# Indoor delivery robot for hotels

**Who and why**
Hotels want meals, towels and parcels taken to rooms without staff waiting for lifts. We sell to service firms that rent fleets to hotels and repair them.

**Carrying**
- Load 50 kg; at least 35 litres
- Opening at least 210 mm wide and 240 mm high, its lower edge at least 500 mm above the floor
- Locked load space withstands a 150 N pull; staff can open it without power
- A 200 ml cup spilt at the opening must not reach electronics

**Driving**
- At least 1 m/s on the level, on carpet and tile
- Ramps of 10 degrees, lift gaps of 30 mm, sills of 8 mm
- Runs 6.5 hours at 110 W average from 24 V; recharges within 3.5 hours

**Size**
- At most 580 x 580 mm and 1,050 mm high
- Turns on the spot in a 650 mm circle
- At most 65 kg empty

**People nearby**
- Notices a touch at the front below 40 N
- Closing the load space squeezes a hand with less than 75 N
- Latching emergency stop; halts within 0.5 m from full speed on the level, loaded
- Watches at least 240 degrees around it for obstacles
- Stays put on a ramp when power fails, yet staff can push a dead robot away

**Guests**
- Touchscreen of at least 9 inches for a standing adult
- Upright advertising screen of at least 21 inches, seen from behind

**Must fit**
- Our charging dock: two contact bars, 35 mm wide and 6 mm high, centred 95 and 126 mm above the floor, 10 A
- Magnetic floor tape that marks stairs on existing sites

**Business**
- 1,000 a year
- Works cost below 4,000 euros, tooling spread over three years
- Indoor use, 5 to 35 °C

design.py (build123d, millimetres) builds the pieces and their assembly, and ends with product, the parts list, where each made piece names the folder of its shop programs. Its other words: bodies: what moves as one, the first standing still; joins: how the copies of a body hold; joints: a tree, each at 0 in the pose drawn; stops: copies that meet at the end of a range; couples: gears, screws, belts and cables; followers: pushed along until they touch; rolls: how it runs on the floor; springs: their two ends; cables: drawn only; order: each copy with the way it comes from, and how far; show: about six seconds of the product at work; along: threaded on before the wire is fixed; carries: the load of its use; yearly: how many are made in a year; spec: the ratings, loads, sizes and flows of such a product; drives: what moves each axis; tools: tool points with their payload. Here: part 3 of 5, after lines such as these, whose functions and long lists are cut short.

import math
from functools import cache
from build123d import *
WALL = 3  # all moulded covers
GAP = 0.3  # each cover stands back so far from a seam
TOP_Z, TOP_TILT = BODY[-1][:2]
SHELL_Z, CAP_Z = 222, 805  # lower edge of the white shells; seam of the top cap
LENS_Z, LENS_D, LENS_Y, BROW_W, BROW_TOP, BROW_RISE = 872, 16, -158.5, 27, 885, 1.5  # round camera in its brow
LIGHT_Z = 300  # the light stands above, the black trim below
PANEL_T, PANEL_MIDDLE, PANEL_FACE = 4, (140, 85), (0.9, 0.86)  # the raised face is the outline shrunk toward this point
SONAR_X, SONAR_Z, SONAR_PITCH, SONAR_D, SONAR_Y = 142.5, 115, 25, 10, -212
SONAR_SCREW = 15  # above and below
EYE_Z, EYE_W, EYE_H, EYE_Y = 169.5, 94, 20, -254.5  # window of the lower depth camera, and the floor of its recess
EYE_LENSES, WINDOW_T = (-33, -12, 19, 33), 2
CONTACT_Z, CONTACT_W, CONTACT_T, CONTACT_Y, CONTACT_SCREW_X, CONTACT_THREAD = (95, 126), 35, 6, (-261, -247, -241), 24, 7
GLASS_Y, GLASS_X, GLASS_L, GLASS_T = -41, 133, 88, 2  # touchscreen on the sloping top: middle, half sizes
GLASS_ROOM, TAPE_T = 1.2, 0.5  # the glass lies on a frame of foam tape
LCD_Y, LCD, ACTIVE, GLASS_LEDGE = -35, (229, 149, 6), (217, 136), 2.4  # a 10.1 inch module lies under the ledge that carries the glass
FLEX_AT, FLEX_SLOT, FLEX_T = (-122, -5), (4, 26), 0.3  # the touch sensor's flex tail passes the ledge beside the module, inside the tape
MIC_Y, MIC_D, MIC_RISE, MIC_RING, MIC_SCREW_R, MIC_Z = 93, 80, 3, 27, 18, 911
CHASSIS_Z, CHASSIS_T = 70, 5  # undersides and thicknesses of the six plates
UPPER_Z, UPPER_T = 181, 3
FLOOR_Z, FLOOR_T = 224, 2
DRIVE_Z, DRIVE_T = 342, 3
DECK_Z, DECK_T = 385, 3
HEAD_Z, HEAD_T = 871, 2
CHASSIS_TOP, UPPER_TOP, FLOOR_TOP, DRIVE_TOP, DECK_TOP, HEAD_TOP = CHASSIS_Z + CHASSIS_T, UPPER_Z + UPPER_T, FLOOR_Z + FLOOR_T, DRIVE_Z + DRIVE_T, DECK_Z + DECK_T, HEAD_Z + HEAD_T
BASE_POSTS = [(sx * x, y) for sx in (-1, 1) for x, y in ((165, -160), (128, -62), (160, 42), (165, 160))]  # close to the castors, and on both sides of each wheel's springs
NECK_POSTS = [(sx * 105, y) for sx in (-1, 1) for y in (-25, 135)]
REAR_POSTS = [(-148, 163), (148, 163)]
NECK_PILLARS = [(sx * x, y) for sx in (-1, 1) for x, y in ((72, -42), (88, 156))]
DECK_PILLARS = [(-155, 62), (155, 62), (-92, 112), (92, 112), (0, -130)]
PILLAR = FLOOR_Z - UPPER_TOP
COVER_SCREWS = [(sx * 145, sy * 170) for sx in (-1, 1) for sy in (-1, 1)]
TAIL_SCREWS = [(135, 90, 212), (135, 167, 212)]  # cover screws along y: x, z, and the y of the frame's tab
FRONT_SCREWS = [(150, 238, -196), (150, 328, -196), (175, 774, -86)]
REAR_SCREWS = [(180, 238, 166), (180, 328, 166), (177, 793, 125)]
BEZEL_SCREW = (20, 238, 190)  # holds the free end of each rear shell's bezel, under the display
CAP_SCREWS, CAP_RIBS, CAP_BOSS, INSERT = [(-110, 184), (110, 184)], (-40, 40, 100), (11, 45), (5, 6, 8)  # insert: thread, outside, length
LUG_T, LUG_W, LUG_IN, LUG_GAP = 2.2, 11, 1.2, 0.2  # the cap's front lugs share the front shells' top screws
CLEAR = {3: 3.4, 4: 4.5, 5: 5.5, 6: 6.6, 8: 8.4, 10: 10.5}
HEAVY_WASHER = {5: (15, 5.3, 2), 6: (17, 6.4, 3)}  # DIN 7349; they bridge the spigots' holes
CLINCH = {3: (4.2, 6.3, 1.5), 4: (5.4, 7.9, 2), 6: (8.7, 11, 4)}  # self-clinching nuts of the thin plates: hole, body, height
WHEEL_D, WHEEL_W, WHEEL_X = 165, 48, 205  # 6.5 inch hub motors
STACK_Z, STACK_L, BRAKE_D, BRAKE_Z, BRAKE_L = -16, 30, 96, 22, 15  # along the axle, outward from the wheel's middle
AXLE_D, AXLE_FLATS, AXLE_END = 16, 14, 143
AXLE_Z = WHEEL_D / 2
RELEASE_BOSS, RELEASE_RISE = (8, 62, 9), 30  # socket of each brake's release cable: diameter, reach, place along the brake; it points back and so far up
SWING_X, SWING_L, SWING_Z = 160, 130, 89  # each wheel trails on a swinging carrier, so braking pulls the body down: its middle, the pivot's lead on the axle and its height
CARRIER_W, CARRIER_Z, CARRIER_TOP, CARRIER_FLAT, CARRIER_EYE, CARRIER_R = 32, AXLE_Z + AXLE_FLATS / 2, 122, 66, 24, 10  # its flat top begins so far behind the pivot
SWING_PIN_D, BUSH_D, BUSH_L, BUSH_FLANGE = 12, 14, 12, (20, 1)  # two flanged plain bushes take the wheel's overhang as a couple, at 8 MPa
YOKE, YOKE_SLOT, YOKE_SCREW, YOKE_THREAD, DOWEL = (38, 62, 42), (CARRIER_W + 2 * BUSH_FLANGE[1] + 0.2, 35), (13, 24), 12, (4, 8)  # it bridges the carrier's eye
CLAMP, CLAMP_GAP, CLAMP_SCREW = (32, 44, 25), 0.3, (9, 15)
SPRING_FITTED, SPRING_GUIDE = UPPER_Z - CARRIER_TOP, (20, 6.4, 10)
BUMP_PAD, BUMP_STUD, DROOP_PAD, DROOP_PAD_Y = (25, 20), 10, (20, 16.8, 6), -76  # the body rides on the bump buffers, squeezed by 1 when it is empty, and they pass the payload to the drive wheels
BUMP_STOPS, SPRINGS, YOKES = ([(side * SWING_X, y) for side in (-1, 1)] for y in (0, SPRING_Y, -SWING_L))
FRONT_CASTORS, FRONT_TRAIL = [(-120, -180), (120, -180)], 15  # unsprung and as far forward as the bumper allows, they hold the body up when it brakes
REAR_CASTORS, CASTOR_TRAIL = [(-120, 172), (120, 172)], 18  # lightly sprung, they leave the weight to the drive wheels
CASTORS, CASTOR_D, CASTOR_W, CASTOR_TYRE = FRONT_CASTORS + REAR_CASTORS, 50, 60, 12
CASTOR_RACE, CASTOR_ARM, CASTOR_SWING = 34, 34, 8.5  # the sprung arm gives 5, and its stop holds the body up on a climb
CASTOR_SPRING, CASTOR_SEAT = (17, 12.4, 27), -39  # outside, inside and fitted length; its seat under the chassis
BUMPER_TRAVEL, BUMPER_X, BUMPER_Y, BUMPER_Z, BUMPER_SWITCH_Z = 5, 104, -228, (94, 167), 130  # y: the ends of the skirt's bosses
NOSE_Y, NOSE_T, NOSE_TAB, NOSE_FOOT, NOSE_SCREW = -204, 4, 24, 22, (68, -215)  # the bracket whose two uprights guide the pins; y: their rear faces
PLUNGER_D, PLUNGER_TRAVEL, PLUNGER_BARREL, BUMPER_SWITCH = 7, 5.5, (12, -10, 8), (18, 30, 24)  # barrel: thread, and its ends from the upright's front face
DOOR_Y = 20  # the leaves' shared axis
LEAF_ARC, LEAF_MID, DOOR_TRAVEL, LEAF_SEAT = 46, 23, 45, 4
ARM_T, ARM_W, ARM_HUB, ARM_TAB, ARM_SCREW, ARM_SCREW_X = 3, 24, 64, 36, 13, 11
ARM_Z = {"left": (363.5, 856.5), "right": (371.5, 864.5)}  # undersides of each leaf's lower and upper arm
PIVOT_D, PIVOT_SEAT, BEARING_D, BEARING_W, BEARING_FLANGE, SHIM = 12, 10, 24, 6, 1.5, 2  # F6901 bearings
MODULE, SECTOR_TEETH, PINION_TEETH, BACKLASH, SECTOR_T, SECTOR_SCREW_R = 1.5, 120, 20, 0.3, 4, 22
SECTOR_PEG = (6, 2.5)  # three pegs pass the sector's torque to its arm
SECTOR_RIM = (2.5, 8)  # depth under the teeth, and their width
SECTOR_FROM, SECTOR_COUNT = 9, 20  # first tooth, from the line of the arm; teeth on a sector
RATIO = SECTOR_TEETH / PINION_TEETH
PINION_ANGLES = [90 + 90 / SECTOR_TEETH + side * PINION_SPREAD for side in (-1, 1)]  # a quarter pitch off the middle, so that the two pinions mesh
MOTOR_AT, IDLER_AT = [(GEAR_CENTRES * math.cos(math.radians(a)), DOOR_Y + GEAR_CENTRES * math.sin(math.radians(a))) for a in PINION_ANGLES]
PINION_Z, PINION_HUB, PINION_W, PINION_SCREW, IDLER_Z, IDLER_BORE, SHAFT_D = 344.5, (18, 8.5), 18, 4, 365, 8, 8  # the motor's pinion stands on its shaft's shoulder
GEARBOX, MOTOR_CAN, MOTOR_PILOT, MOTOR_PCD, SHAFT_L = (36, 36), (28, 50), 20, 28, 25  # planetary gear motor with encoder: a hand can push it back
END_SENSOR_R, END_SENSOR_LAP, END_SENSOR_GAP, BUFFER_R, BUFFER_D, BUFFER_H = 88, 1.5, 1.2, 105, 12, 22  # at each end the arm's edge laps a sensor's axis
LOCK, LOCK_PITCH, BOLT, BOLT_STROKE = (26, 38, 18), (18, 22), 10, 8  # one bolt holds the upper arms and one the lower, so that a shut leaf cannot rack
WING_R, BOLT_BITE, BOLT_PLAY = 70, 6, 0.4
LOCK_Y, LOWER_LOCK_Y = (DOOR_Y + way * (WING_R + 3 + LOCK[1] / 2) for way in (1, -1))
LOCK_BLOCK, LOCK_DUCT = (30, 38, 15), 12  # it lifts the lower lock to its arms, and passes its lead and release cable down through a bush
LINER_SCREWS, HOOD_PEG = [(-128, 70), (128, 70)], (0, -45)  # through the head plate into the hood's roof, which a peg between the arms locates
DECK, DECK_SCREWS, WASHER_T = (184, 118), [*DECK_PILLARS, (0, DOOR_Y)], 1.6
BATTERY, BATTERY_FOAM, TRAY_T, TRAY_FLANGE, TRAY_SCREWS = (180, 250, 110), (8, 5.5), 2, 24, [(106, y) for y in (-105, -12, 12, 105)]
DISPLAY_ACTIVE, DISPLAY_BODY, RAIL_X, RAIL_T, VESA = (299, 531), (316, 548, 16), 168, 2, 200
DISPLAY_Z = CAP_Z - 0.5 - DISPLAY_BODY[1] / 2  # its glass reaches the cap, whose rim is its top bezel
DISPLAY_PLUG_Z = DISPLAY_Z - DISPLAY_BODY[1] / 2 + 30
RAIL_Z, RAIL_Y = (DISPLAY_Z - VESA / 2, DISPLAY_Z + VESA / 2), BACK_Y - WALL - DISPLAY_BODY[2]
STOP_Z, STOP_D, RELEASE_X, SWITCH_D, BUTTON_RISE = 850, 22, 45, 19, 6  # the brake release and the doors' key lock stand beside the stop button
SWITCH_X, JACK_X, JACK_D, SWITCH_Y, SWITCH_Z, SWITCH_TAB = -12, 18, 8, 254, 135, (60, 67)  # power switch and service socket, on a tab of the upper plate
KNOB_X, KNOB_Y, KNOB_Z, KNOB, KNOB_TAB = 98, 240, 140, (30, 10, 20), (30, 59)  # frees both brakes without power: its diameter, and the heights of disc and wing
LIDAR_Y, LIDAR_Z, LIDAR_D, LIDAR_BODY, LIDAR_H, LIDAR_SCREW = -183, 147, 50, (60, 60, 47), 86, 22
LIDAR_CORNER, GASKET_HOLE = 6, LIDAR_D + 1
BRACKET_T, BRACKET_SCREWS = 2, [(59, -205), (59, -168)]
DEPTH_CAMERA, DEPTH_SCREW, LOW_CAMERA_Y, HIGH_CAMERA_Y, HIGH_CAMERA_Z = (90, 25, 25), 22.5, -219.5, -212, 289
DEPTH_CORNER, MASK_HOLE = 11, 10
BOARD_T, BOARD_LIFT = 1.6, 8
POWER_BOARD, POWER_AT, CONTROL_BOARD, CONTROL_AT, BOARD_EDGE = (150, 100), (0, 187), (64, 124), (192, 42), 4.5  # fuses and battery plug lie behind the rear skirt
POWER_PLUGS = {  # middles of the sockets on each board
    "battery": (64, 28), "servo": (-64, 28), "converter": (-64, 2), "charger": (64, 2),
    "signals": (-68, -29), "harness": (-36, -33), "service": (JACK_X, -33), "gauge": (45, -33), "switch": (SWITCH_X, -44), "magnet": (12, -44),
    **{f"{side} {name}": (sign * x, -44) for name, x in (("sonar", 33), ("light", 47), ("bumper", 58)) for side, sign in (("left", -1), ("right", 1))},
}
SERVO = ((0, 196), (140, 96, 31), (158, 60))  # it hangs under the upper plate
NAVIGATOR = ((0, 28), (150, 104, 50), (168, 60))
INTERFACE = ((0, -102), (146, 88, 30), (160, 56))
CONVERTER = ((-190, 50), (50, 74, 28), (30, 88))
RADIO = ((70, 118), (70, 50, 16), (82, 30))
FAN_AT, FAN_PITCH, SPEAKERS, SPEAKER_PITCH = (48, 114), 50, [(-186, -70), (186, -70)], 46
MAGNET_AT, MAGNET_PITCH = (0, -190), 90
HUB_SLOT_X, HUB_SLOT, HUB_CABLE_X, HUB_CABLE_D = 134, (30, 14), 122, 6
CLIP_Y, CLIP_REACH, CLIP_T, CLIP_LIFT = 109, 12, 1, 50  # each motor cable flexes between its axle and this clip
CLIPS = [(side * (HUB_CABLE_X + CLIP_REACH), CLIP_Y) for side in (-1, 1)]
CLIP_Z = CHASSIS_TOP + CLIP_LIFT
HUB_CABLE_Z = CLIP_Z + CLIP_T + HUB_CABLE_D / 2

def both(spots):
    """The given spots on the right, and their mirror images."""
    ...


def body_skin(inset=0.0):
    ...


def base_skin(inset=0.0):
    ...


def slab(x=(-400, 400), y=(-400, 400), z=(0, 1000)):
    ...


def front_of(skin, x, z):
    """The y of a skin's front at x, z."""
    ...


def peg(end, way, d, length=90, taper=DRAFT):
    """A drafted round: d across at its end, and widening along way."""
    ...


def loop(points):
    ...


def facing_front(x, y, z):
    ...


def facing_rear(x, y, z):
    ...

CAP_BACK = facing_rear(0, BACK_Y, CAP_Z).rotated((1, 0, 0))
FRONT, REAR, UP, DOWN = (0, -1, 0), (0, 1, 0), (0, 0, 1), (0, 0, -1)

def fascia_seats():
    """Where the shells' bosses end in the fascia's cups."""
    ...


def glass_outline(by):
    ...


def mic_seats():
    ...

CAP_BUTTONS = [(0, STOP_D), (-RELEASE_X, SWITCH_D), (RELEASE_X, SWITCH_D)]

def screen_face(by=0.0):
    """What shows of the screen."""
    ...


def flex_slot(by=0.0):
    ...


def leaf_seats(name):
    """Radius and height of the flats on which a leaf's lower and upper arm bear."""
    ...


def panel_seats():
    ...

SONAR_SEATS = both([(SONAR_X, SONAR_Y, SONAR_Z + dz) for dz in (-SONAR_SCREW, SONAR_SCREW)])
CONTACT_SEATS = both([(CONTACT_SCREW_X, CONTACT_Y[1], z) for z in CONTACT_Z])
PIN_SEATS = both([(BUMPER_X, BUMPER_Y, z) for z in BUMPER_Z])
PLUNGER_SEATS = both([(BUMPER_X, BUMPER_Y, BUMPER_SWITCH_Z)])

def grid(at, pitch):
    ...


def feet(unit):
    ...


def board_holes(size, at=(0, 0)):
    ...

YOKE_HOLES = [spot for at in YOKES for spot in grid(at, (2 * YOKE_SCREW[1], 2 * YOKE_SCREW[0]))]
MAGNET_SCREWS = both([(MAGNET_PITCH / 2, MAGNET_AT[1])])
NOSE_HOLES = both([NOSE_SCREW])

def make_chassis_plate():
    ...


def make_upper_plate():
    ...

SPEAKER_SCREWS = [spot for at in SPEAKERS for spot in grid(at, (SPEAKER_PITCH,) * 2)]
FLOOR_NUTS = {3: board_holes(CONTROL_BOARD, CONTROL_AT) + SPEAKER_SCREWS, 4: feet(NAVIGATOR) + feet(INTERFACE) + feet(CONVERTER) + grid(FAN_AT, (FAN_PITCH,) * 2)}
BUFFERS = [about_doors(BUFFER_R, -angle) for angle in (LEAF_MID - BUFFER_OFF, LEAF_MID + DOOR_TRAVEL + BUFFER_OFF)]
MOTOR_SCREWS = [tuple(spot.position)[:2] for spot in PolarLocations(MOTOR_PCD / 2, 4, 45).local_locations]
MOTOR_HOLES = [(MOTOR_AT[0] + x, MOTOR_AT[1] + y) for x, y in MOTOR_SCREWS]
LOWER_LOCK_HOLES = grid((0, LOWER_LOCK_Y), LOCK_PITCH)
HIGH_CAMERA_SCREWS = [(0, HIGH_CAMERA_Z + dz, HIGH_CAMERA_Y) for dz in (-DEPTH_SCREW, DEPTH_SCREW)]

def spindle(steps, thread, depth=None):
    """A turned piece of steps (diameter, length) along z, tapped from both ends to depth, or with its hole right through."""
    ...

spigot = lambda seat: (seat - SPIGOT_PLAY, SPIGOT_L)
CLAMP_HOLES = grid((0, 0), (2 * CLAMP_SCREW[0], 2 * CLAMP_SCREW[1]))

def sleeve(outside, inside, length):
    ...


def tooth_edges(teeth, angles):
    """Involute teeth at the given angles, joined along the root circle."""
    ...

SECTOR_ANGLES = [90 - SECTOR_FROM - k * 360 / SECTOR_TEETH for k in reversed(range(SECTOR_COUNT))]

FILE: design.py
def make_gear_sector():
    rim = Wire(tooth_edges(SECTOR_TEETH, SECTOR_ANGLES))
    fan = Face(Wire([*rim.edges(), *(Edge.make_line(rim @ end, (0, 0)) for end in (0, 1))]))
    web = MODULE * (SECTOR_TEETH / 2 - 1.25) - SECTOR_RIM[0]
    with BuildPart() as sector:
        extrude(fan, SECTOR_RIM[1], dir=UP)
        add(peg((0, 0, SECTOR_T), UP, 2 * web, SECTOR_RIM[1]), mode=Mode.SUBTRACT)
        Cylinder(ARM_HUB / 2, SECTOR_T, align=(Align.CENTER, Align.CENTER, Align.MIN))
        Hole(BEARING_D / 2 + 0.05)
        with PolarLocations(SECTOR_SCREW_R, 3, 90):
            Hole(CLEAR[3] / 2)
        with BuildSketch():
            with PolarLocations(SECTOR_SCREW_R, 3, 30):
                Circle(SECTOR_PEG[0] / 2)
                Circle(SECTOR_PEG[0] / 2 - 1.5, mode=Mode.SUBTRACT)
        extrude(amount=-SECTOR_PEG[1])
    return sector.part


def make_lock_block():
    with BuildPart() as riser:
        with BuildSketch():
            Rectangle(*LOCK_BLOCK[:2])
            Circle(LOCK_DUCT / 2, mode=Mode.SUBTRACT)
            with GridLocations(*LOCK_PITCH, 2, 2):
                Circle(CLEAR[3] / 2, mode=Mode.SUBTRACT)
        extrude(amount=LOCK_BLOCK[2])
    return riser.part


def pinion_face():
    return Face(Wire(tooth_edges(PINION_TEETH, [k * 360 / PINION_TEETH for k in range(PINION_TEETH)])))


def make_motor_pinion():
    with BuildPart() as pinion:
        Cylinder(PINION_HUB[0] / 2, PINION_HUB[1], align=(Align.CENTER, Align.CENTER, Align.MIN))
        with BuildSketch(Plane.XY.offset(PINION_HUB[1])):
            add(pinion_face())
        extrude(amount=PINION_W)
        Hole(SHAFT_D / 2)
        with Locations(Plane((PINION_HUB[0] / 2, 0, PINION_SCREW), z_dir=(1, 0, 0))):
            Hole(2, PINION_HUB[0] / 2)  # M4 set screw on the shaft's flat
    return pinion.part


def make_idler_pinion():
    with BuildPart() as pinion:
        with BuildSketch():
            add(pinion_face())
        extrude(amount=PINION_W)
        Hole(IDLER_BORE / 2)
    return pinion.part


BEARING_Z = {name: [z - BEARING_FLANGE for z in levels] for name, levels in ARM_Z.items()}
IDLER_STUD = ([spigot(IDLER_BORE), (12, IDLER_Z - DRIVE_TOP), (IDLER_BORE - 0.05, PINION_W + 0.2)], 5, 9)
LOWER_PIVOT = ([spigot(PIVOT_SEAT), (16, BEARING_Z["left"][0] - DRIVE_TOP), (PIVOT_D, DECK_Z - BEARING_Z["left"][0])], 6, 12)
UPPER_PIVOT = ([(15, HEAD_Z - BEARING_Z["right"][1] - BEARING_W), (PIVOT_D, 2 * BEARING_W + SHIM)], 6)
SPACER_D, SPACER_BORE, LONG_SPACER = 15, PIVOT_D + 0.2, DECK_Z - BEARING_Z["right"][0] - BEARING_W


def make_idler_stud():
    return spindle(*IDLER_STUD)


def make_lower_pivot():
    return spindle(*LOWER_PIVOT)


def make_upper_pivot():
    return spindle(*UPPER_PIVOT)


def make_pivot_spacer():
    return sleeve(SPACER_D, SPACER_BORE, LONG_SPACER)


def board(size):
    with BuildPart() as card:
        with BuildSketch():
            RectangleRounded(*size, 3)
            with Locations(*board_holes(size)):
                Circle(1.6, mode=Mode.SUBTRACT)
        extrude(amount=BOARD_T)
    return card.part


def make_power_board():
    return board(POWER_BOARD)


def make_control_board():
    return board(CONTROL_BOARD)


# ================================================================ bought parts, by their outsides
ON_BASE = (Align.CENTER, Align.CENTER, Align.MIN)
HEADS = {  # head's diameter and height, and its socket across the flats
    "ISO4762": {3: (5.5, 3, 2.5), 4: (7, 4, 3), 5: (8.5, 5, 4), 6: (10, 6, 5)},
    "ISO7380": {3: (5.7, 1.65, 2), 4: (7.6, 2.2, 2.5), 5: (9.5, 2.75, 3), 6: (10.5, 3.3, 4)},
    "TAPPING": {2.9: (5.5, 2.4, 2), 4.2: (8, 3.5, 3)},
}


@cache
def screw(name):
    kind, size = name.split()
    d, length = map(float, size.lstrip("M").split("x"))
    head, high, key = HEADS[kind][d]
    shoulder, crown = {"ISO4762": (0.9, 0.9), "ISO7380": (0.25, 0.5), "TAPPING": (0.55, 0.65)}[kind]
    point, tip = (0.8 * d, 0.1 * d) if kind == "TAPPING" else (0.12 * d, 0.38 * d)
    with BuildPart() as part:
        with BuildSketch(Plane.XZ):
            Polygon((0, -length), (tip, -length), (d / 2, point - length), (d / 2, 0), (head / 2, 0), (head / 2, shoulder * high), (crown * head / 2, high), (0, high), align=None)
        revolve(axis=Axis.Z)
        with BuildSketch(Plane.XY.offset(high)):
            RegularPolygon(key / 2, 6, major_radius=False)
        extrude(amount=-0.55 * high, mode=Mode.SUBTRACT)
    return part.part


def make_set_screw():
    with BuildPart() as part:
        Cylinder(2, 5, align=(Align.CENTER, Align.CENTER, Align.MAX))
        with BuildSketch():
            RegularPolygon(1, 6, major_radius=False)
        extrude(amount=-2, mode=Mode.SUBTRACT)
    return part.part


def make_castor_nut():
    with BuildPart() as nut:
        with BuildSketch():
            RegularPolygon(8, 6, major_radius=False)
        extrude(amount=8.4)
        Cylinder(7.2, 11.4, align=ON_BASE)
        Hole(5)
    return nut.part


def clinch_nut(d):
    hole, body, height = CLINCH[d]
    with BuildPart() as nut:
        Cylinder(body / 2, height, align=ON_BASE)
        Cylinder(hole / 2, 0.9, align=(Align.CENTER, Align.CENTER, Align.MAX))
        Hole(d / 2)
    return nut.part


def make_cap_insert():
    with BuildPart() as insert:
        Cylinder(INSERT[1] / 2, INSERT[2], align=(Align.CENTER, Align.CENTER, Align.MAX))
        Hole(INSERT[0] / 2)
    return insert.part


def hex_spacer(d, flats, length, stud, depth):
    with BuildPart() as spacer:
        with BuildSketch():
            RegularPolygon(flats / 2, 6, major_radius=False)
        extrude(amount=length)
        Cylinder(d / 2, stud, align=(Align.CENTER, Align.CENTER, Align.MAX))
        with Locations((0, 0, length)):
            Hole(d / 2, depth)
    return spacer.part


HEX_PILLAR, BOARD_SPACER, CLIP_SPACER = (6, 10, PILLAR, 8, 12), (3, 5.5, BOARD_LIFT, 4, 6), (4, 7, CLIP_LIFT, 6, 10)


def make_cable_clip():
    """A P-clip about its screw, with its loop toward -x."""
    with BuildPart() as clip:
        with BuildSketch(Plane.XZ):
            with Locations((-CLIP_REACH, 0)):
                Rectangle(CLIP_REACH + 5, 2 * CLIP_T, align=(Align.MIN, Align.MIN))
            with Locations((-CLIP_REACH, HUB_CABLE_Z - CLIP_Z)):
                Circle(HUB_CABLE_D / 2 + CLIP_T + 0.1)
                Circle(HUB_CABLE_D / 2, mode=Mode.SUBTRACT)
        extrude(amount=5, both=True)
        Hole(CLEAR[4] / 2)
    return clip.part


def make_hub_stator():
    """Axle and 27-slot stack; z points outward from the wheel's middle."""
    end = AXLE_END - WHEEL_X
    with BuildPart() as stator:
        with BuildSketch(Plane.XY.offset(STACK_Z)):
            Circle(52)
            with PolarLocations(43, 27):
                Rectangle(20, 4.5, mode=Mode.SUBTRACT)
            Circle(28, mode=Mode.SUBTRACT)
        extrude(amount=STACK_L)
        Cylinder(29, 6)
        with Locations((0, 0, end)):
            Cylinder(AXLE_D / 2, BRAKE_Z + BRAKE_L - end, align=ON_BASE)
            Cylinder(4, -end - 12, align=ON_BASE, mode=Mode.SUBTRACT)
            with GridLocations(AXLE_FLATS + 4, 0, 2, 1):
                Box(4, AXLE_D, SWING_X + CARRIER_W / 2 + 2 - AXLE_END, align=ON_BASE, mode=Mode.SUBTRACT)
    return stator.part


def make_hub_rotor():
    with BuildPart() as rotor:
        with BuildSketch(Plane.XZ):
            w = WHEEL_W / 2
            outside = [(8.3, -w - 1), (22, -w - 1), (24, -w), (64, -w), (64, w), (56, w), (54, BRAKE_Z), (8.3, BRAKE_Z)]
            Polygon(*outside, (8.3, 18), (16, 18), (16, 10), (20, 10), (20, 19), (57, 19), (57, -21), (20, -21), (20, -14), (16, -14), (16, -22), (8.3, -22), align=None)
        revolve(axis=Axis.Z)
    return rotor.part


def release_boss(grow=0.0):
    d, reach, z = RELEASE_BOSS
    return Solid.make_cylinder(d / 2 + grow, reach - BRAKE_D / 2 + 5, Plane((0, BRAKE_D / 2 - 5, z), z_dir=REAR))


def make_hub_brake():
    """Its springs press the rotor's lining unless its coil is fed, or the cable in its boss is pulled."""
    with BuildPart() as brake:
        with BuildSketch(Plane.XY.offset(2.3)):
            Circle(BRAKE_D / 2)
            Circle(AXLE_D / 2, mode=Mode.SUBTRACT)
        extrude(amount=BRAKE_L - 2.3)
        add(release_boss())
    return brake.part


def make_hub_cap():
    """It covers the brake, and stands still with it."""
    with BuildPart() as cap:
        with Locations((0, 0, 1)):
            Cylinder(BRAKE_D / 2 + 4, BRAKE_L + 1, align=ON_BASE)
        fillet(cap.edges().sort_by(Axis.Z)[-1], 3)
        Cylinder(BRAKE_D / 2 + 1.5, BRAKE_L, align=ON_BASE, mode=Mode.SUBTRACT)
        add(release_boss(0.2), mode=Mode.SUBTRACT)
    return cap.part


def make_swing_bush():
    """Its flange bears on z = 0; it is 0.04 tight in the carrier, and 0.05 free on the pin."""
    with BuildPart() as bush:
        Cylinder(BUSH_FLANGE[0] / 2, BUSH_FLANGE[1], align=ON_BASE)
        Cylinder(BUSH_D / 2 + 0.02, BUSH_L - BUSH_FLANGE[1], align=(Align.CENTER, Align.CENTER, Align.MAX))
        Hole(SWING_PIN_D / 2 + 0.025)
    return bush.part


def make_yoke_dowel():
    with BuildPart() as dowel:
        Cylinder(DOWEL[0] / 2, DOWEL[1], align=ON_BASE)
        chamfer(dowel.edges().filter_by(GeomType.CIRCLE), DOWEL[0] / 10)
    return dowel.part


def make_bump_buffer():
    with BuildPart() as buffer:
        Cylinder(BUMP_PAD[0] / 2, BUMP_PAD[1], align=ON_BASE)
        Cylinder(3, BUMP_STUD, align=(Align.CENTER, Align.CENTER, Align.MAX))
    return buffer.part


def make_droop_buffer():
    foot, tip, height = DROOP_PAD
    with BuildPart() as buffer:
        Cone(tip / 2, foot / 2, height, align=(Align.CENTER, Align.CENTER, Align.MAX))
    return buffer.part


def make_hub_tyre():
    with BuildPart() as tyre:
        add(sleeve(WHEEL_D, 128, WHEEL_W).translate((0, 0, -WHEEL_W / 2)))
        fillet(tyre.edges().filter_by(GeomType.CIRCLE).group_by(SortBy.RADIUS)[-1], 9)
    return tyre.part


def make_castor_stem():
    with BuildPart() as stem:
        Cylinder(5, 18, align=ON_BASE)
        with Locations((0, 0, -8)):
            Cylinder(CASTOR_RACE / 2, 8, align=ON_BASE)
        with Locations((0, 0, -16)):
            Cylinder(5, 8, align=ON_BASE)
    return stem.part


CASTOR_PIVOT = Plane((0, CASTOR_ARM - CASTOR_TRAIL, CASTOR_D / 2 - CHASSIS_Z), x_dir=(0, 1, 0), z_dir=(1, 0, 0))
CASTOR_ROOF = CASTOR_SEAT + CASTOR_SPRING[2]


def make_castor_fork():
    """Under the chassis's underside, with the wheels toward -y. The arm's heel bears on its clevis."""
    with BuildPart() as fork:
        with BuildSketch(Plane.YZ):
            Polygon((-33, -8.1), (-33, CASTOR_ROOF), (-8, CASTOR_ROOF), (-8, -17), (9, -17), (9, -52), (24, -52), (24, -8.1), align=None)
        extrude(amount=14, both=True)
        with Locations((0, 0, CASTOR_ROOF)):
            Cylinder(CASTOR_RACE / 2, -8.1 - CASTOR_ROOF, align=ON_BASE)
        with Locations((0, 0, -8)):
            Hole(5.05, 8.2)
        with BuildSketch(CASTOR_PIVOT):
            Polygon((-8, -8), (9, -8), (9, 7), (3, 7), (3, 11), (-8, 11), align=None)
            Circle(3, mode=Mode.SUBTRACT)
        extrude(amount=9.1, both=True, mode=Mode.SUBTRACT)
    return fork.part


def make_castor_arm():
    """The bright block between the twin wheels; at the end of its swing its top meets the fork."""
    swing, far = math.radians(CASTOR_SWING), CASTOR_ARM + 17
    top = (CASTOR_ROOF - CASTOR_PIVOT.origin.Z - far * math.sin(swing)) / math.cos(swing)
    with BuildPart() as arm:
        with BuildSketch(CASTOR_PIVOT) as side:
            Polygon((-far, -16), (-22.5, -16), (-22.5, top - 7), (-far, top), align=None)
            fillet(side.vertices().group_by(Axis.Y)[0], 7)
        extrude(amount=CASTOR_W / 2 - CASTOR_TYRE - 2, both=True)
        with BuildSketch(CASTOR_PIVOT):
            Polygon((-23, -7), (8, -7), (8, 7), (-23, 7), align=None)
        extrude(amount=9, both=True)
        with Locations(CASTOR_PIVOT):
            Hole(3.05)
            with Locations((-CASTOR_ARM, 0)):
                Hole(4.05)
        with Locations((0, -CASTOR_TRAIL, CASTOR_SEAT)):
            Cylinder(CASTOR_SPRING[0] / 2 + 1, 20, align=ON_BASE, mode=Mode.SUBTRACT)
    return arm.part


def make_front_castor_fork():
    """The bright block between the twin wheels, under the chassis's underside."""
    axle = CASTOR_D / 2 - CHASSIS_Z
    with BuildPart() as fork:
        with BuildSketch(Plane.YZ) as side:
            Polygon((-FRONT_TRAIL - 17, axle - 16), (2, axle - 16), (14, axle + 15), (14, CASTOR_ROOF), (-14, CASTOR_ROOF), (-FRONT_TRAIL - 17, axle + 15), align=None)
            fillet(side.vertices().group_by(Axis.Y)[0], 7)
            with Locations((-FRONT_TRAIL, axle)):
                Circle(4.05, mode=Mode.SUBTRACT)
        extrude(amount=CASTOR_W / 2 - CASTOR_TYRE - 2, both=True)
        with Locations((0, 0, CASTOR_ROOF)):
            Cylinder(CASTOR_RACE / 2, -8.1 - CASTOR_ROOF, align=ON_BASE)
        with Locations((0, 0, -8)):
            Hole(5.05, 8.2)
    return fork.part


def make_castor_wheels():
    with BuildPart() as twin:
        with Locations((0, 0, (CASTOR_W - CASTOR_TYRE) / 2), (0, 0, (CASTOR_TYRE - CASTOR_W) / 2)):
            Cylinder(CASTOR_D / 2, CASTOR_TYRE)
        fillet(twin.edges().filter_by(GeomType.CIRCLE), 2.5)
        Cylinder(4, CASTOR_W)
        with Locations((0, 0, CASTOR_W / 2 - CASTOR_TYRE - 0.9), (0, 0, CASTOR_TYRE - CASTOR_W / 2 + 0.9)):
            Cylinder(8, 1.8)
    return twin.part


def make_bearing_outer():
    with BuildPart() as ring:
        add([sleeve(BEARING_D, 18.1, BEARING_W), sleeve(BEARING_D + 2.5, 18.1, BEARING_FLANGE)])
    return ring.part


def sockets(spots):
    """Keyed sockets, each (middle, way it faces, width): the shrouds, and the holes for their plugs."""
    planes = [(Plane(at, x_dir=(-way[1], way[0], 0) if not way[2] else (1, 0, 0), z_dir=way), width) for at, way, width in spots]
    shrouds = [Solid.make_box(width, 8, 5, Plane(plane.location * Pos(-width / 2, -4, -1))) for plane, width in planes]
    holes = [Solid.make_box(width - 2, 6, 4, Plane(plane.location * Pos(1 - width / 2, -3, 0.5))) - Solid.make_box(2, 1.5, 5, Plane(plane.location * Pos(-1, 2.2, 0))) for plane, width in planes]
    return shrouds, holes


def cased(size, spots, corner=3, tapped=(), fins=0):
    """A unit's case on z = 0, with its sockets, tapped holes (spot, way in, d, depth) and cooling fins."""
    shrouds, holes = sockets(spots)
    with BuildPart() as case:
        with BuildSketch():
            RectangleRounded(*size[:2], corner)
        extrude(amount=size[2])
        if fins:
            with Locations((0, 0, size[2])), GridLocations((size[0] - 16) / fins, 0, fins, 1):
                Box(4, size[1], 10, mode=Mode.SUBTRACT)
        add(shrouds)
        add(holes + [Solid.make_cylinder(d / 2, depth, Plane(at, z_dir=way)) for at, way, d, depth in tapped], mode=Mode.SUBTRACT)
    return case.part


def footed(unit, spots, fins=0):
    _, size, pitch = unit
    with BuildPart() as body:
        add(cased(size, spots, fins=fins))
        with BuildSketch():
            RectangleRounded(pitch[0] + 10, pitch[1] + 10, 3)
            with GridLocations(*pitch, 2, 2):
                Circle(CLEAR[4] / 2, mode=Mode.SUBTRACT)
        extrude(amount=2)
    return body.part


LEFT, RIGHT = (-1, 0, 0), (1, 0, 0)
LIDAR_TAPS = [((x, 0, 0), UP, 3, 8) for x in (-LIDAR_SCREW, LIDAR_SCREW)]
CAMERA_TAPS = [((x, 0, 0), UP, 3, 5) for x in (-DEPTH_SCREW, DEPTH_SCREW)]
DISPLAY_TAPS = [((x, y, 0), UP, 4, 8) for x, y in grid((0, 0), (VESA, VESA))]
MAGNET_SIZE = (106, 22, 26)
MAGNET_TAPS = [((x, 0, MAGNET_SIZE[2]), DOWN, 4, 9) for x in (-MAGNET_PITCH / 2, MAGNET_PITCH / 2)]
MOTOR_TAPS = [((x, y, 0), DOWN, 3, 7) for x, y in MOTOR_SCREWS]
BATTERY_SOCKETS = {name: ((POWER_PLUGS[name][0], BATTERY[1] / 2, 93), REAR, width) for name, width in (("battery", 18), ("gauge", 10))}
SERVO_SOCKETS = {  # it hangs upside down, so its own x points left
    **{name: ((side * SERVO[1][0] / 2, y, 16), (side, 0, 0), 16) for name, side, y in (("left motor", 1, -21), ("signals", 1, -1), ("supply", 1, 19), ("right motor", -1, -21))},
    "bus": ((14, -SERVO[1][1] / 2, 14), FRONT, 12),
}
NAVIGATOR_SOCKETS = {
    **{name: ((x, NAVIGATOR[1][1] / 2, 34), REAR, 12) for name, x in (("lidar", -42), ("low camera", -28), ("bus", -14))},
    "high camera": ((30, -NAVIGATOR[1][1] / 2, 38), FRONT, 12),
    **{name: ((-NAVIGATOR[1][0] / 2, y, z), LEFT, 12) for name, y, z in (("supply", 13, 17), ("radio", 18, 34), ("round camera", 32, 34))},
    **{name: ((NAVIGATOR[1][0] / 2, y, z), RIGHT, 12) for name, y, z in (("link", -16, 22), ("control", 14, 34), ("fan", 40, 34))},
}
INTERFACE_SOCKETS = {
    **{name: ((x, 25, INTERFACE[1][2]), UP, 12) for name, x in (("supply", -60), ("left speaker", -45), ("touch", -30), ("microphones", -15), ("display", 0), ("right speaker", 45))},
    "link": ((INTERFACE[1][0] / 2, 0, 22), RIGHT, 12),
}
CONVERTER_SOCKETS = {name: ((0, y, CONVERTER[1][2]), UP, 14) for name, y in (("interface", -27), ("navigator", -9), ("display", 9), ("supply", 27))}
RADIO_SOCKET = ((-RADIO[1][0] / 2, 0, 9), LEFT, 12)


def make_battery():
    with BuildPart() as pack:
        Box(*BATTERY, align=ON_BASE)
        fillet(pack.edges(), 4)
        shrouds, holes = sockets(BATTERY_SOCKETS.values())
        add(shrouds)
        add(holes, mode=Mode.SUBTRACT)
    return pack.part


def make_lidar():
    with BuildPart() as lidar:
        add(cased(LIDAR_BODY, [((0, LIDAR_BODY[1] / 2, 20), REAR, 16)], LIDAR_CORNER, LIDAR_TAPS))
        with Locations((0, 0, LIDAR_BODY[2])):
            Cone(LIDAR_D / 2, LIDAR_D / 2 - 3, LIDAR_H - LIDAR_BODY[2], align=ON_BASE)
    return lidar.part


def make_depth_camera():
    """It looks along z."""
    with BuildPart() as camera:
        add(cased(DEPTH_CAMERA, [((36, 0, 0), DOWN, 10)], DEPTH_CORNER, CAMERA_TAPS))
        with Locations(*[(x, 0, DEPTH_CAMERA[2]) for x in EYE_LENSES]):
            Hole(4, 1)
    return camera.part


def make_round_camera():
    with BuildPart() as camera:
        Cylinder(LENS_D / 2, 16, align=(Align.CENTER, Align.CENTER, Align.MAX))
        fillet(camera.edges().sort_by(Axis.Z)[-1], 1)
        Hole(3, 0.6)
    return camera.part


def make_sonar():
    """The right-hand module, bearing on y = 0, with a long and a short transducer."""
    with BuildPart() as sonar:
        with BuildSketch(Plane.XZ):
            RectangleRounded(SONAR_PITCH + 17, 2 * SONAR_SCREW + 9, 4)
            with GridLocations(0, 2 * SONAR_SCREW, 1, 2):
                Circle(1.6, mode=Mode.SUBTRACT)
        extrude(amount=-3)
        for x in (-SONAR_PITCH / 2, SONAR_PITCH / 2):
            with Locations(facing_front(x, 0, 0)):
                Cylinder(SONAR_D / 2, round(SONAR_Y - front_of(base_skin(1 - PANEL_T), SONAR_X + x + SONAR_D / 2, SONAR_Z)), align=ON_BASE)
        shrouds, holes = sockets([((0, 3, 0), REAR, 14)])
        add(shrouds)
        add(holes, mode=Mode.SUBTRACT)
    return sonar.part


def make_bumper_switch():
    """Its barrel points along z, and z = 0 is the upright's front face."""
    d, root, end = PLUNGER_BARREL
    with BuildPart() as switch:
        with Locations((0, 0, root - BUMPER_SWITCH[2])):
            Box(*BUMPER_SWITCH, align=ON_BASE)
        with Locations((0, 0, root)):
            Cylinder(d / 2, end - root, align=ON_BASE)
        with Locations((0, 0, end)):
            Hole(PLUNGER_D / 2 + 0.05, end - root + PLUNGER_TRAVEL)
        shrouds, holes = sockets([((0, -BUMPER_SWITCH[1] / 2, root - BUMPER_SWITCH[2] / 2), FRONT, 10)])
        add(shrouds)
        add(holes, mode=Mode.SUBTRACT)
    return switch.part


def make_bumper_plunger():
    """It rests on the skirt's boss, and opens the switch after 1.5 of travel."""
    with BuildPart() as plunger:
        with Locations((0, 0, PLUNGER_BARREL[1])):
            Cylinder(PLUNGER_D / 2, NOSE_Y - NOSE_T - BUMPER_Y - PLUNGER_BARREL[1], align=ON_BASE)
    return plunger.part


def make_rear_display():
    with BuildPart() as display:
        add(cased(DISPLAY_BODY, [((x, DISPLAY_PLUG_Z - DISPLAY_Z, 0), DOWN, 18) for x in (-30, 30)], 2, DISPLAY_TAPS))
        with BuildSketch(Plane.XY.offset(DISPLAY_BODY[2])):
            RectangleRounded(DISPLAY_ACTIVE[0] + 4, DISPLAY_BODY[1], 3.5)
        extrude(amount=WALL)
    return display.part


def make_touch_glass():
    with BuildPart() as glass:
        extrude(Face(loop(glass_outline(GAP - GLASS_ROOM))), GLASS_T, dir=DOWN)
    return glass.part


def make_glass_tape():
    with BuildPart() as tape:
        with BuildSketch(Plane.XY.offset(-GLASS_T)):
            add(Face(loop(glass_outline(-GAP))))
            add([screen_face(), flex_slot(0.5)], mode=Mode.SUBTRACT)
        extrude(amount=TAPE_T, dir=DOWN)
    return tape.part


LCD_BACK = -GLASS_T - TAPE_T - GLASS_LEDGE - LCD[2]
FLEX_SOCKET = (-85, FLEX_AT[1] - LCD_Y, -3.5)  # the touch controller's, on the module's back


def make_touch_panel():
    with BuildPart() as panel:
        with Locations((0, LCD_Y, LCD_BACK)):
            add(cased(LCD, [((-60, 50, 0), DOWN, 20), (FLEX_SOCKET, LEFT, 22)], 0.5))
    return panel.part


def make_microphone_ring():
    with BuildPart() as ring:
        Cylinder(MIC_RING + 6, BOARD_T, align=(Align.CENTER, Align.CENTER, Align.MAX))
        with PolarLocations(MIC_SCREW_R, 3, 90):
            Hole(1.6)
        for spot in PolarLocations(MIC_RING, 6).local_locations:  # each microphone's boot reaches up to its port
            with Locations(spot):
                Cylinder(2, round(TOP_Z + (MIC_Y + spot.position.Y) * math.tan(math.radians(TOP_TILT)) - MIC_Z - 0.7, 1), align=ON_BASE)
        shrouds, holes = sockets([((0, 0, -BOARD_T), DOWN, 12)])
        add(shrouds)
        add(holes, mode=Mode.SUBTRACT)
    return ring.part


def panel_button(d, bezel, cap, length, rise=0):
    """A button's head on z = 0, its threaded barrel below."""
    with BuildPart() as button:
        Cylinder(bezel / 2, 2, align=ON_BASE)
        if cap:
            Cylinder(d / 2 - 2, 14, align=ON_BASE)
            with Locations((0, 0, 12)):
                Cylinder(cap / 2, 10, align=ON_BASE)
            fillet(button.edges().sort_by(Axis.Z)[-1], 6)
        elif rise:
            Cylinder(d / 2 - 2, rise, align=ON_BASE)
        Cylinder(d / 2, length, align=(Align.CENTER, Align.CENTER, Align.MAX))
    return button.part


def panel_nut(d):
    with BuildPart() as nut:
        with BuildSketch():
            RegularPolygon(d / 2 + 3, 6, major_radius=False)
            Circle(d / 2, mode=Mode.SUBTRACT)
        extrude(amount=4)
    return nut.part


STOP_BARREL, SWITCH_BARREL, JACK_L = 34, 24, 13


def make_key_lock():
    with BuildPart() as lock:
        add(panel_button(SWITCH_D, SWITCH_D + 3, 0, SWITCH_BARREL))
        with Locations((0, 0, 2)):
            Box(1.6, 8, 30, mode=Mode.SUBTRACT)
    return lock.part


def make_freewheel_knob():
    """A quarter turn draws both brakes' release cables, and a detent keeps it there."""
    d, disc, wing = KNOB
    with BuildPart() as knob:
        Cylinder(d / 2, disc, align=ON_BASE)
        Box(6, d - 2, wing, align=ON_BASE)
        fillet(knob.edges().group_by(Axis.Z)[-1], 2)
        Cylinder(SWITCH_D / 2, SWITCH_BARREL, align=(Align.CENTER, Align.CENTER, Align.MAX))
    return knob.part


def make_service_socket():
    with BuildPart() as jack:
        add(panel_button(JACK_D, 10, 0, 8))
        Cylinder(3.25, JACK_L, align=(Align.CENTER, Align.CENTER, Align.MAX))
        with Locations((0, 0, 2)):
            Hole(2.8, 10)
    return jack.part


def make_speaker():
    """It faces down."""
    with BuildPart() as speaker:
        with BuildSketch():
            RectangleRounded(SPEAKER_PITCH + 8, SPEAKER_PITCH + 8, 4)
            with GridLocations(SPEAKER_PITCH, SPEAKER_PITCH, 2, 2):
                Circle(CLEAR[3] / 2, mode=Mode.SUBTRACT)
        extrude(amount=2)
        Cone(25, 15, 18, align=ON_BASE)
        Cylinder(17, 28, align=ON_BASE)
        Cone(22, 8, 9, align=ON_BASE, mode=Mode.SUBTRACT)
    return speaker.part


def make_fan():
    with BuildPart() as fan:
        with BuildSketch():
            RectangleRounded(FAN_PITCH + 10, FAN_PITCH + 10, 4)
            Circle(28, mode=Mode.SUBTRACT)
            with GridLocations(FAN_PITCH, FAN_PITCH, 2, 2):
                Circle(CLEAR[4] / 2, mode=Mode.SUBTRACT)
            Circle(12)
            with PolarLocations(20, 7):
                Rectangle(18, 2)
        extrude(amount=15)
    return fan.part


def make_door_motor():
    """Gearbox, can and encoder hang under z = 0; the output's axis is z."""
    with BuildPart() as motor:
        with Locations((0, 0, -GEARBOX[1])):
            Cylinder(GEARBOX[0] / 2, GEARBOX[1], align=ON_BASE)
            Cylinder(MOTOR_CAN[0] / 2, MOTOR_CAN[1], align=(Align.CENTER, Align.CENTER, Align.MAX))
        Cylinder(MOTOR_PILOT / 2 - 0.02, 2, align=ON_BASE)
        with Locations((0, 0, 2)):
            Hole(SHAFT_D / 2 + 1.02, 16)
        add([Solid.make_cylinder(d / 2, depth, Plane(at, z_dir=way)) for at, way, d, depth in MOTOR_TAPS], mode=Mode.SUBTRACT)
    return motor.part


def make_door_motor_shaft():
    with BuildPart() as shaft:
        with Locations((0, 0, -14)):
            Cylinder(SHAFT_D / 2 + 1, PINION_Z - DRIVE_Z + 14, align=ON_BASE)
        Cylinder(SHAFT_D / 2 - 0.01, SHAFT_L, align=ON_BASE)
        with Locations((SHAFT_D / 2 + 0.5, 0, 4)):
            Box(2, SHAFT_D, SHAFT_L, align=ON_BASE, mode=Mode.SUBTRACT)
    return shaft.part


LOCK_TAPS = [((x, y, 0), DOWN, 3, 8) for x, y in grid((0, 0), LOCK_PITCH)]

def make_lock_solenoid():
    """It hangs under z = 0, with its bolt toward -y."""
    with BuildPart() as lock:
        Box(*LOCK, align=(Align.CENTER, Align.CENTER, Align.MAX))
        with Locations((0, -LOCK[1] / 2, -LOCK[2] / 2)):
            Box(BOLT + 0.2, 2 * (BOLT_L - BOLT_BITE - 3 + BOLT_STROKE), BOLT + 0.2, mode=Mode.SUBTRACT)
        add([Solid.make_cylinder(d / 2, depth, Plane(at, z_dir=way)) for at, way, d, depth in LOCK_TAPS], mode=Mode.SUBTRACT)
    return lock.part


def make_lock_bolt():
    with BuildPart() as bolt:
        Box(BOLT, BOLT_L, BOLT, align=(Align.CENTER, Align.MIN, Align.CENTER))
        chamfer(bolt.edges().filter_by(Axis.Z).group_by(Axis.Y)[0], 1)
    return bolt.part


BOLT_L, SENSOR_L = 30, 30


def make_duct_bush():
    """Its flange bears on z = 0."""
    with BuildPart() as bush:
        Cylinder(LOCK_DUCT / 2 + 0.02, DRIVE_T + LOCK_BLOCK[2] - 1, align=ON_BASE)
        Cylinder(LOCK_DUCT / 2 + 2, 1.5, align=(Align.CENTER, Align.CENTER, Align.MAX))
        Hole(LOCK_DUCT / 2 - 1)
    return bush.part


def make_end_sensor():
    """Its face is at z = 0."""
    with BuildPart() as sensor:
        Cylinder(4, SENSOR_L, align=(Align.CENTER, Align.CENTER, Align.MAX))
    return sensor.part


def make_door_buffer():
    with BuildPart() as buffer:
        Cylinder(BUFFER_D / 2, BUFFER_H, align=ON_BASE)
        Cylinder(2, 6, align=(Align.CENTER, Align.CENTER, Align.MAX))
    return buffer.part


@cache
def make_light_strip_right():
    with BuildPart() as strip:
        add(body_skin(4.45) & slab((200, 260), (-129, -119), (LIGHT_Z + 5, 440)))
        add(body_skin(6.5), mode=Mode.SUBTRACT)
    return strip.part


def grommet(length, width, sheet):
    """It lines a hole or slot in a sheet that lies on z = 0."""
    with BuildPart() as ring:
        for z, height, grow, mode in ((0, sheet, 0, Mode.ADD), (-1.5, 1.5, 3, Mode.ADD), (sheet, 1.5, 3, Mode.ADD), (-1.5, sheet + 3, -2.4, Mode.SUBTRACT)):
            with BuildSketch(Plane.XY.offset(z)):
                SlotOverall(length + grow, width + grow) if length > width else Circle((width + grow) / 2)
            extrude(amount=height, mode=mode)
    return ring.part


def block(*size):
    with BuildPart() as part:
        Box(*size, align=ON_BASE)
    return part.part


# ================================================================ places
def aimed(spot, way):
    return Location(Plane(spot, z_dir=way))


def on(spots, z, way=UP):
    return [aimed((x, y, z), way) for x, y in spots]


def round_doors(z, turn=0):
    return Location((0, DOOR_Y, z), turn)


SIDES = {"left": -1, "right": 1}
FLIP = Rot(0, 180, 0)
HUBS = [Location((side * WHEEL_X, 0, AXLE_Z), (0, side * 90, 0)) for side in (-1, 1)]
CLAMP_Z = CARRIER_Z - CLAMP_GAP - CLAMP[2]
BRAKE_PLACES = [hub * Location((0, 0, BRAKE_Z), side * RELEASE_RISE) for hub, side in zip(HUBS, (-1, 1))]
swing_ends = lambda reach: [aimed((x + way * reach, y, SWING_Z), (way, 0, 0)) for x, y in YOKES for way in (-1, 1)]
spring_seats = lambda off: on(SPRINGS, CARRIER_TOP + off) + on(SPRINGS, UPPER_Z - off, DOWN)
ARM_PLACES = {name: [round_doors(z, side * LEAF_MID) for z in ARM_Z[name]] for name, side in SIDES.items()}
SECTOR_PLACES = [ARM_PLACES["left"][0] * FLIP, ARM_PLACES["right"][0] * Pos(0, 0, ARM_T)]
# the flange lies under its arm, but on top of the left lower one
BEARING_PLACES = [ARM_PLACES["left"][0] * Pos(0, 0, ARM_T + BEARING_FLANGE) * FLIP, ARM_PLACES["right"][0] * Pos(0, 0, -BEARING_FLANGE), *(ARM_PLACES[name][1] * Pos(0, 0, -BEARING_FLANGE) for name in SIDES)]
FIRST_TEETH = [90 + SECTOR_FROM - LEAF_MID, 90 - SECTOR_FROM + LEAF_MID]
PINION_TURNS = [90 + (at - RATIO * (tooth - at) + 180 / PINION_TEETH) % (360 / PINION_TEETH) for at, tooth in zip(PINION_ANGLES, FIRST_TEETH)]
MOTOR_PINION = Location((*MOTOR_AT, PINION_Z), PINION_TURNS[0])
IDLER_TOP = IDLER_Z + IDLER_STUD[0][-1][1]
STOP_PLACE, RELEASE_PLACE, KEY_PLACE = (CAP_BACK.location * Pos(-x, STOP_Z - CAP_Z) for x, _ in CAP_BUTTONS)
SERVO_PLACE = Pos(*SERVO[0], UPPER_Z) * FLIP
CASTOR_PLACES, FRONT_CASTOR_PLACES = on(REAR_CASTORS, CHASSIS_Z), on(FRONT_CASTORS, CHASSIS_Z)
PIN_PLACES = [aimed(seat, REAR) for seat in PIN_SEATS]
PLUNGER_PLACES = [facing_front(x, NOSE_Y - NOSE_T, z).location for x, _, z in PLUNGER_SEATS]
HIGH_CAMERA = facing_front(0, HIGH_CAMERA_Y, HIGH_CAMERA_Z).location * Rot(0, 0, -90)
SMALL_WASHER_T = 0.8
SENSOR_FACE = ARM_Z["left"][0] - END_SENSOR_GAP
BOLT_AT = (0, DOOR_Y + WING_R - BOLT_BITE, HEAD_Z - LOCK[2] / 2)
LOWER_LOCK_Z = DRIVE_TOP + LOCK_BLOCK[2]
LOCK_PLACES = [Pos(0, LOCK_Y, HEAD_Z), Location((0, LOWER_LOCK_Y, LOWER_LOCK_Z), (180, 0, 0))]
BOLT_PLACES = [place * Pos(0, BOLT_AT[1] - LOCK_Y, -LOCK[2] / 2) for place in LOCK_PLACES]
KNOB_PLACE = facing_rear(KNOB_X, KNOB_Y, KNOB_Z).location


def behind_tabs(screw_at, t):
    return [aimed((x, y - t, z), FRONT) for x, z, y in both([screw_at])]


CLINCHED = [  # the copy that they are pressed into, thread, places
    ("Upper plate-1", 4, on(COVER_SCREWS, UPPER_Z, DOWN) + on(both(BRACKET_SCREWS) + feet(SERVO), UPPER_TOP) + behind_tabs(TAIL_SCREWS[1], UPPER_T)),
    ("Upper plate-1", 6, on(NECK_PILLARS, UPPER_Z, DOWN) + on(BUMP_STOPS + SPRINGS, UPPER_TOP)),
    ("Floor plate-1", 3, on(FLOOR_NUTS[3], FLOOR_Z, DOWN)),
    ("Floor plate-1", 4, on(FLOOR_NUTS[4], FLOOR_Z, DOWN) + behind_tabs(REAR_SCREWS[0], FLOOR_T) + behind_tabs(BEZEL_SCREW, FLOOR_T)),
    ("Drive plate-1", 4, on(BUFFERS, DRIVE_Z, DOWN) + behind_tabs(REAR_SCREWS[1], DRIVE_T)),
    ("Drive plate-1", 6, on(DECK_PILLARS, DRIVE_Z, DOWN)),
    ("Head plate-1", 4, on(feet(RADIO), HEAD_Z, DOWN) + behind_tabs(REAR_SCREWS[2], HEAD_T)),
    *((f"{arm} arm-{k}", 4, [round_doors(0, side * LEAF_MID) * aimed((x, ARM_T - r, z), REAR) for x in (-ARM_SCREW_X, ARM_SCREW_X)]) for k, (name, side) in enumerate(SIDES.items(), 1) for arm, (r, z) in zip(("Lower", "Upper"), leaf_seats(name))),
]
NUTS = {d: [(host, place) for host, size, places in CLINCHED if size == d for place in places] for d in CLINCH}

SCREWS = {  # name: standard, places; machine screws and studs are set with thread locker, but those at plastic parts have a dry nylon patch, as the liquid cracks ABS
    "Tray screw": ("ISO4762 M5x8", on(both([TRAY_SCREWS[0], TRAY_SCREWS[3]]), CHASSIS_Z - TRAY_T, DOWN)),
    "Strap screw": ("ISO4762 M5x8", on(both(TRAY_SCREWS[1:3]), CHASSIS_TOP + TRAY_T)),
    "Nose screw": ("ISO4762 M4x10", on(NOSE_HOLES, CHASSIS_Z, DOWN)),
    "Clip screw": ("ISO4762 M4x8", on(CLIPS, CLIP_Z + 2 * CLIP_T)),
    "Lock screw": ("ISO4762 M3x6", on(grid((0, LOCK_Y), LOCK_PITCH), HEAD_TOP)),
    "Lower lock screw": ("ISO4762 M3x25", on(LOWER_LOCK_HOLES, DRIVE_Z, DOWN)),
    "Chassis screw": ("ISO4762 M6x16", on(BASE_POSTS, CHASSIS_Z, DOWN)),
    "Yoke screw": ("ISO4762 M5x14", on(YOKE_HOLES, CHASSIS_Z, DOWN)),
    "Swing pin screw": ("ISO7380 M6x10", swing_ends(YOKE[1] / 2 + WASHER_T)),
    "Spring guide screw": ("ISO4762 M6x20", spring_seats(SPRING_GUIDE[2])),
    "Upper plate screw": ("ISO4762 M6x12", on(BASE_POSTS, UPPER_TOP)),
    "Neck post screw": ("ISO4762 M6x12", on(NECK_POSTS, UPPER_Z, DOWN)),
    "Drive plate screw": ("ISO4762 M6x12", on(NECK_POSTS, DRIVE_TOP)),
    "Rear post screw": ("ISO4762 M6x12", on(REAR_POSTS, DRIVE_Z, DOWN) + on([(0, DOOR_Y)], DRIVE_Z - HEAVY_WASHER[6][2], DOWN)),
    "Head plate screw": ("ISO4762 M6x12", on(REAR_POSTS, HEAD_TOP)),
    "Floor screw": ("ISO4762 M6x12", on(NECK_PILLARS, FLOOR_TOP)),
    "Deck screw": ("ISO7380 M6x12", on(DECK_SCREWS, DECK_TOP)),
    "Liner screw": ("TAPPING 4.2x13", on(LINER_SCREWS, HEAD_TOP)),
    "Pivot screw": ("ISO7380 M6x8", on([(0, DOOR_Y)], HEAD_TOP) + on([(0, DOOR_Y)], BEARING_Z["left"][1] - WASHER_T, DOWN)),
    "Clamp screw": ("ISO4762 M5x35", on([(side * SWING_X + x, y) for side in (-1, 1) for x, y in CLAMP_HOLES], CLAMP_Z, DOWN)),
    "Idler screw": ("ISO7380 M5x8", on([IDLER_AT], DRIVE_Z - HEAVY_WASHER[5][2], DOWN) + on([IDLER_AT], IDLER_TOP + 1)),
    "Motor screw": ("ISO7380 M3x8", on(MOTOR_HOLES, DRIVE_TOP)),
    "Sector screw": ("ISO7380 M3x8", [place * spot * Pos(0, 0, SECTOR_T) for place in SECTOR_PLACES for spot in PolarLocations(SECTOR_SCREW_R, 3, 90).local_locations]),
    "Leaf screw": ("ISO7380 M4x10", [round_doors(0, side * LEAF_MID) * aimed((x, -r - LEAF_SEAT - 0.3, z), FRONT) for name, side in SIDES.items() for r, z in leaf_seats(name) for x in (-ARM_SCREW_X, ARM_SCREW_X)]),
    "Servo screw": ("ISO4762 M4x8", on(feet(SERVO), UPPER_Z - 2, DOWN)),
    "Tray unit screw": ("ISO4762 M4x6", on(feet(NAVIGATOR) + feet(INTERFACE) + feet(CONVERTER), FLOOR_TOP + 2)),
    "Radio screw": ("ISO4762 M4x6", on(feet(RADIO), HEAD_TOP + 2)),
    "Fan screw": ("ISO4762 M4x20", on(grid(FAN_AT, (FAN_PITCH,) * 2), FLOOR_TOP + 15)),
    "Speaker screw": ("ISO4762 M3x6", on(SPEAKER_SCREWS, FLOOR_TOP + 2)),
    "Board screw": ("ISO4762 M3x6", on(board_holes(POWER_BOARD, POWER_AT), CHASSIS_TOP + BOARD_LIFT + BOARD_T) + on(board_holes(CONTROL_BOARD, CONTROL_AT), FLOOR_TOP + BOARD_LIFT + BOARD_T)),
    "Magnetic sensor screw": ("ISO4762 M4x10", on(MAGNET_SCREWS, CHASSIS_TOP)),
    "Bracket screw": ("ISO4762 M4x8", on(both(BRACKET_SCREWS), UPPER_Z - BRACKET_T, DOWN)),
    "Lidar screw": ("ISO4762 M3x8", on(both([(LIDAR_SCREW, LIDAR_Y)]), LIDAR_Z - BRACKET_T, DOWN)),
    "Camera screw": ("ISO4762 M3x6", [aimed((x, LOW_CAMERA_Y + BRACKET_T, EYE_Z), REAR) for x in (-DEPTH_SCREW, DEPTH_SCREW)] + [aimed((x, y + DRIVE_T, z), REAR) for x, z, y in HIGH_CAMERA_SCREWS]),
    "Terminal screw": ("ISO4762 M3x5", [aimed((0, CONTACT_Y[2], z), REAR) for z in CONTACT_Z]),
    "Contact screw": ("TAPPING 2.9x13", [aimed((x, CONTACT_Y[2], z), REAR) for x, _, z in CONTACT_SEATS]),
    "Sonar screw": ("TAPPING 2.9x9.5", [aimed((x, y + 3, z), REAR) for x, y, z in SONAR_SEATS]),
    "Microphone screw": ("TAPPING 2.9x9.5", [aimed((x, y, z - BOARD_T), DOWN) for x, y, z in mic_seats()]),
    "Panel screw": ("TAPPING 4.2x13", [aimed((x, y + 2.5, z), REAR) for x, y, z in both(panel_seats())]),
    "Fascia screw": ("TAPPING 4.2x13", [aimed((x, y + 2.5, z), REAR) for x, y, z in both(fascia_seats())]),
    "Front skirt screw": ("TAPPING 4.2x38", [aimed((x, NOSE_Y + SMALL_WASHER_T, z), REAR) for x, _, z in PIN_SEATS]),
    "Front shell screw": ("TAPPING 4.2x13", [aimed((x, y + t, z), REAR) for screw_at, t in zip(FRONT_SCREWS, (FLOOR_T, DRIVE_T, HEAD_T + LUG_GAP + LUG_T)) for x, z, y in both([screw_at])]),
    "Rail screw": ("TAPPING 4.2x13", [aimed((x, RAIL_Y - RAIL_T, z), FRONT) for x, z in both([(RAIL_X, z) for z in RAIL_Z])]),
    "Display screw": ("ISO7380 M4x8", [aimed((x, RAIL_Y - RAIL_T, z), FRONT) for x, z in both([(VESA / 2, z) for z in RAIL_Z])]),
    "Rear skirt screw": ("ISO4762 M4x8", [aimed((x, y + 2.5, z), REAR) for x, z, y in both(TAIL_SCREWS)]),
    "Rear shell screw": ("ISO4762 M4x8", [aimed((x, y + 2.5, z), REAR) for x, z, y in both([*REAR_SCREWS, BEZEL_SCREW])]),
    "Cover screw": ("ISO4762 M4x8", on(COVER_SCREWS, UPPER_TOP + 2.5)),
    "Cap screw": ("ISO4762 M5x10", on(CAP_SCREWS, HEAD_Z, DOWN)),
}


def copies(piece, places):
    return [place * piece for place in places]


def screws(name):
    standard, places = SCREWS[name]
    return copies(screw(standard), places)


def nuts(d):
    return copies(clinch_nut(d), [place for _, place in NUTS[d]])


if __name__ == "__main__":
    assembly = Compound(children=[
        Location() * make_chassis_plate(),  # Chassis plate-1
        Location() * make_upper_plate(),  # Upper plate-1
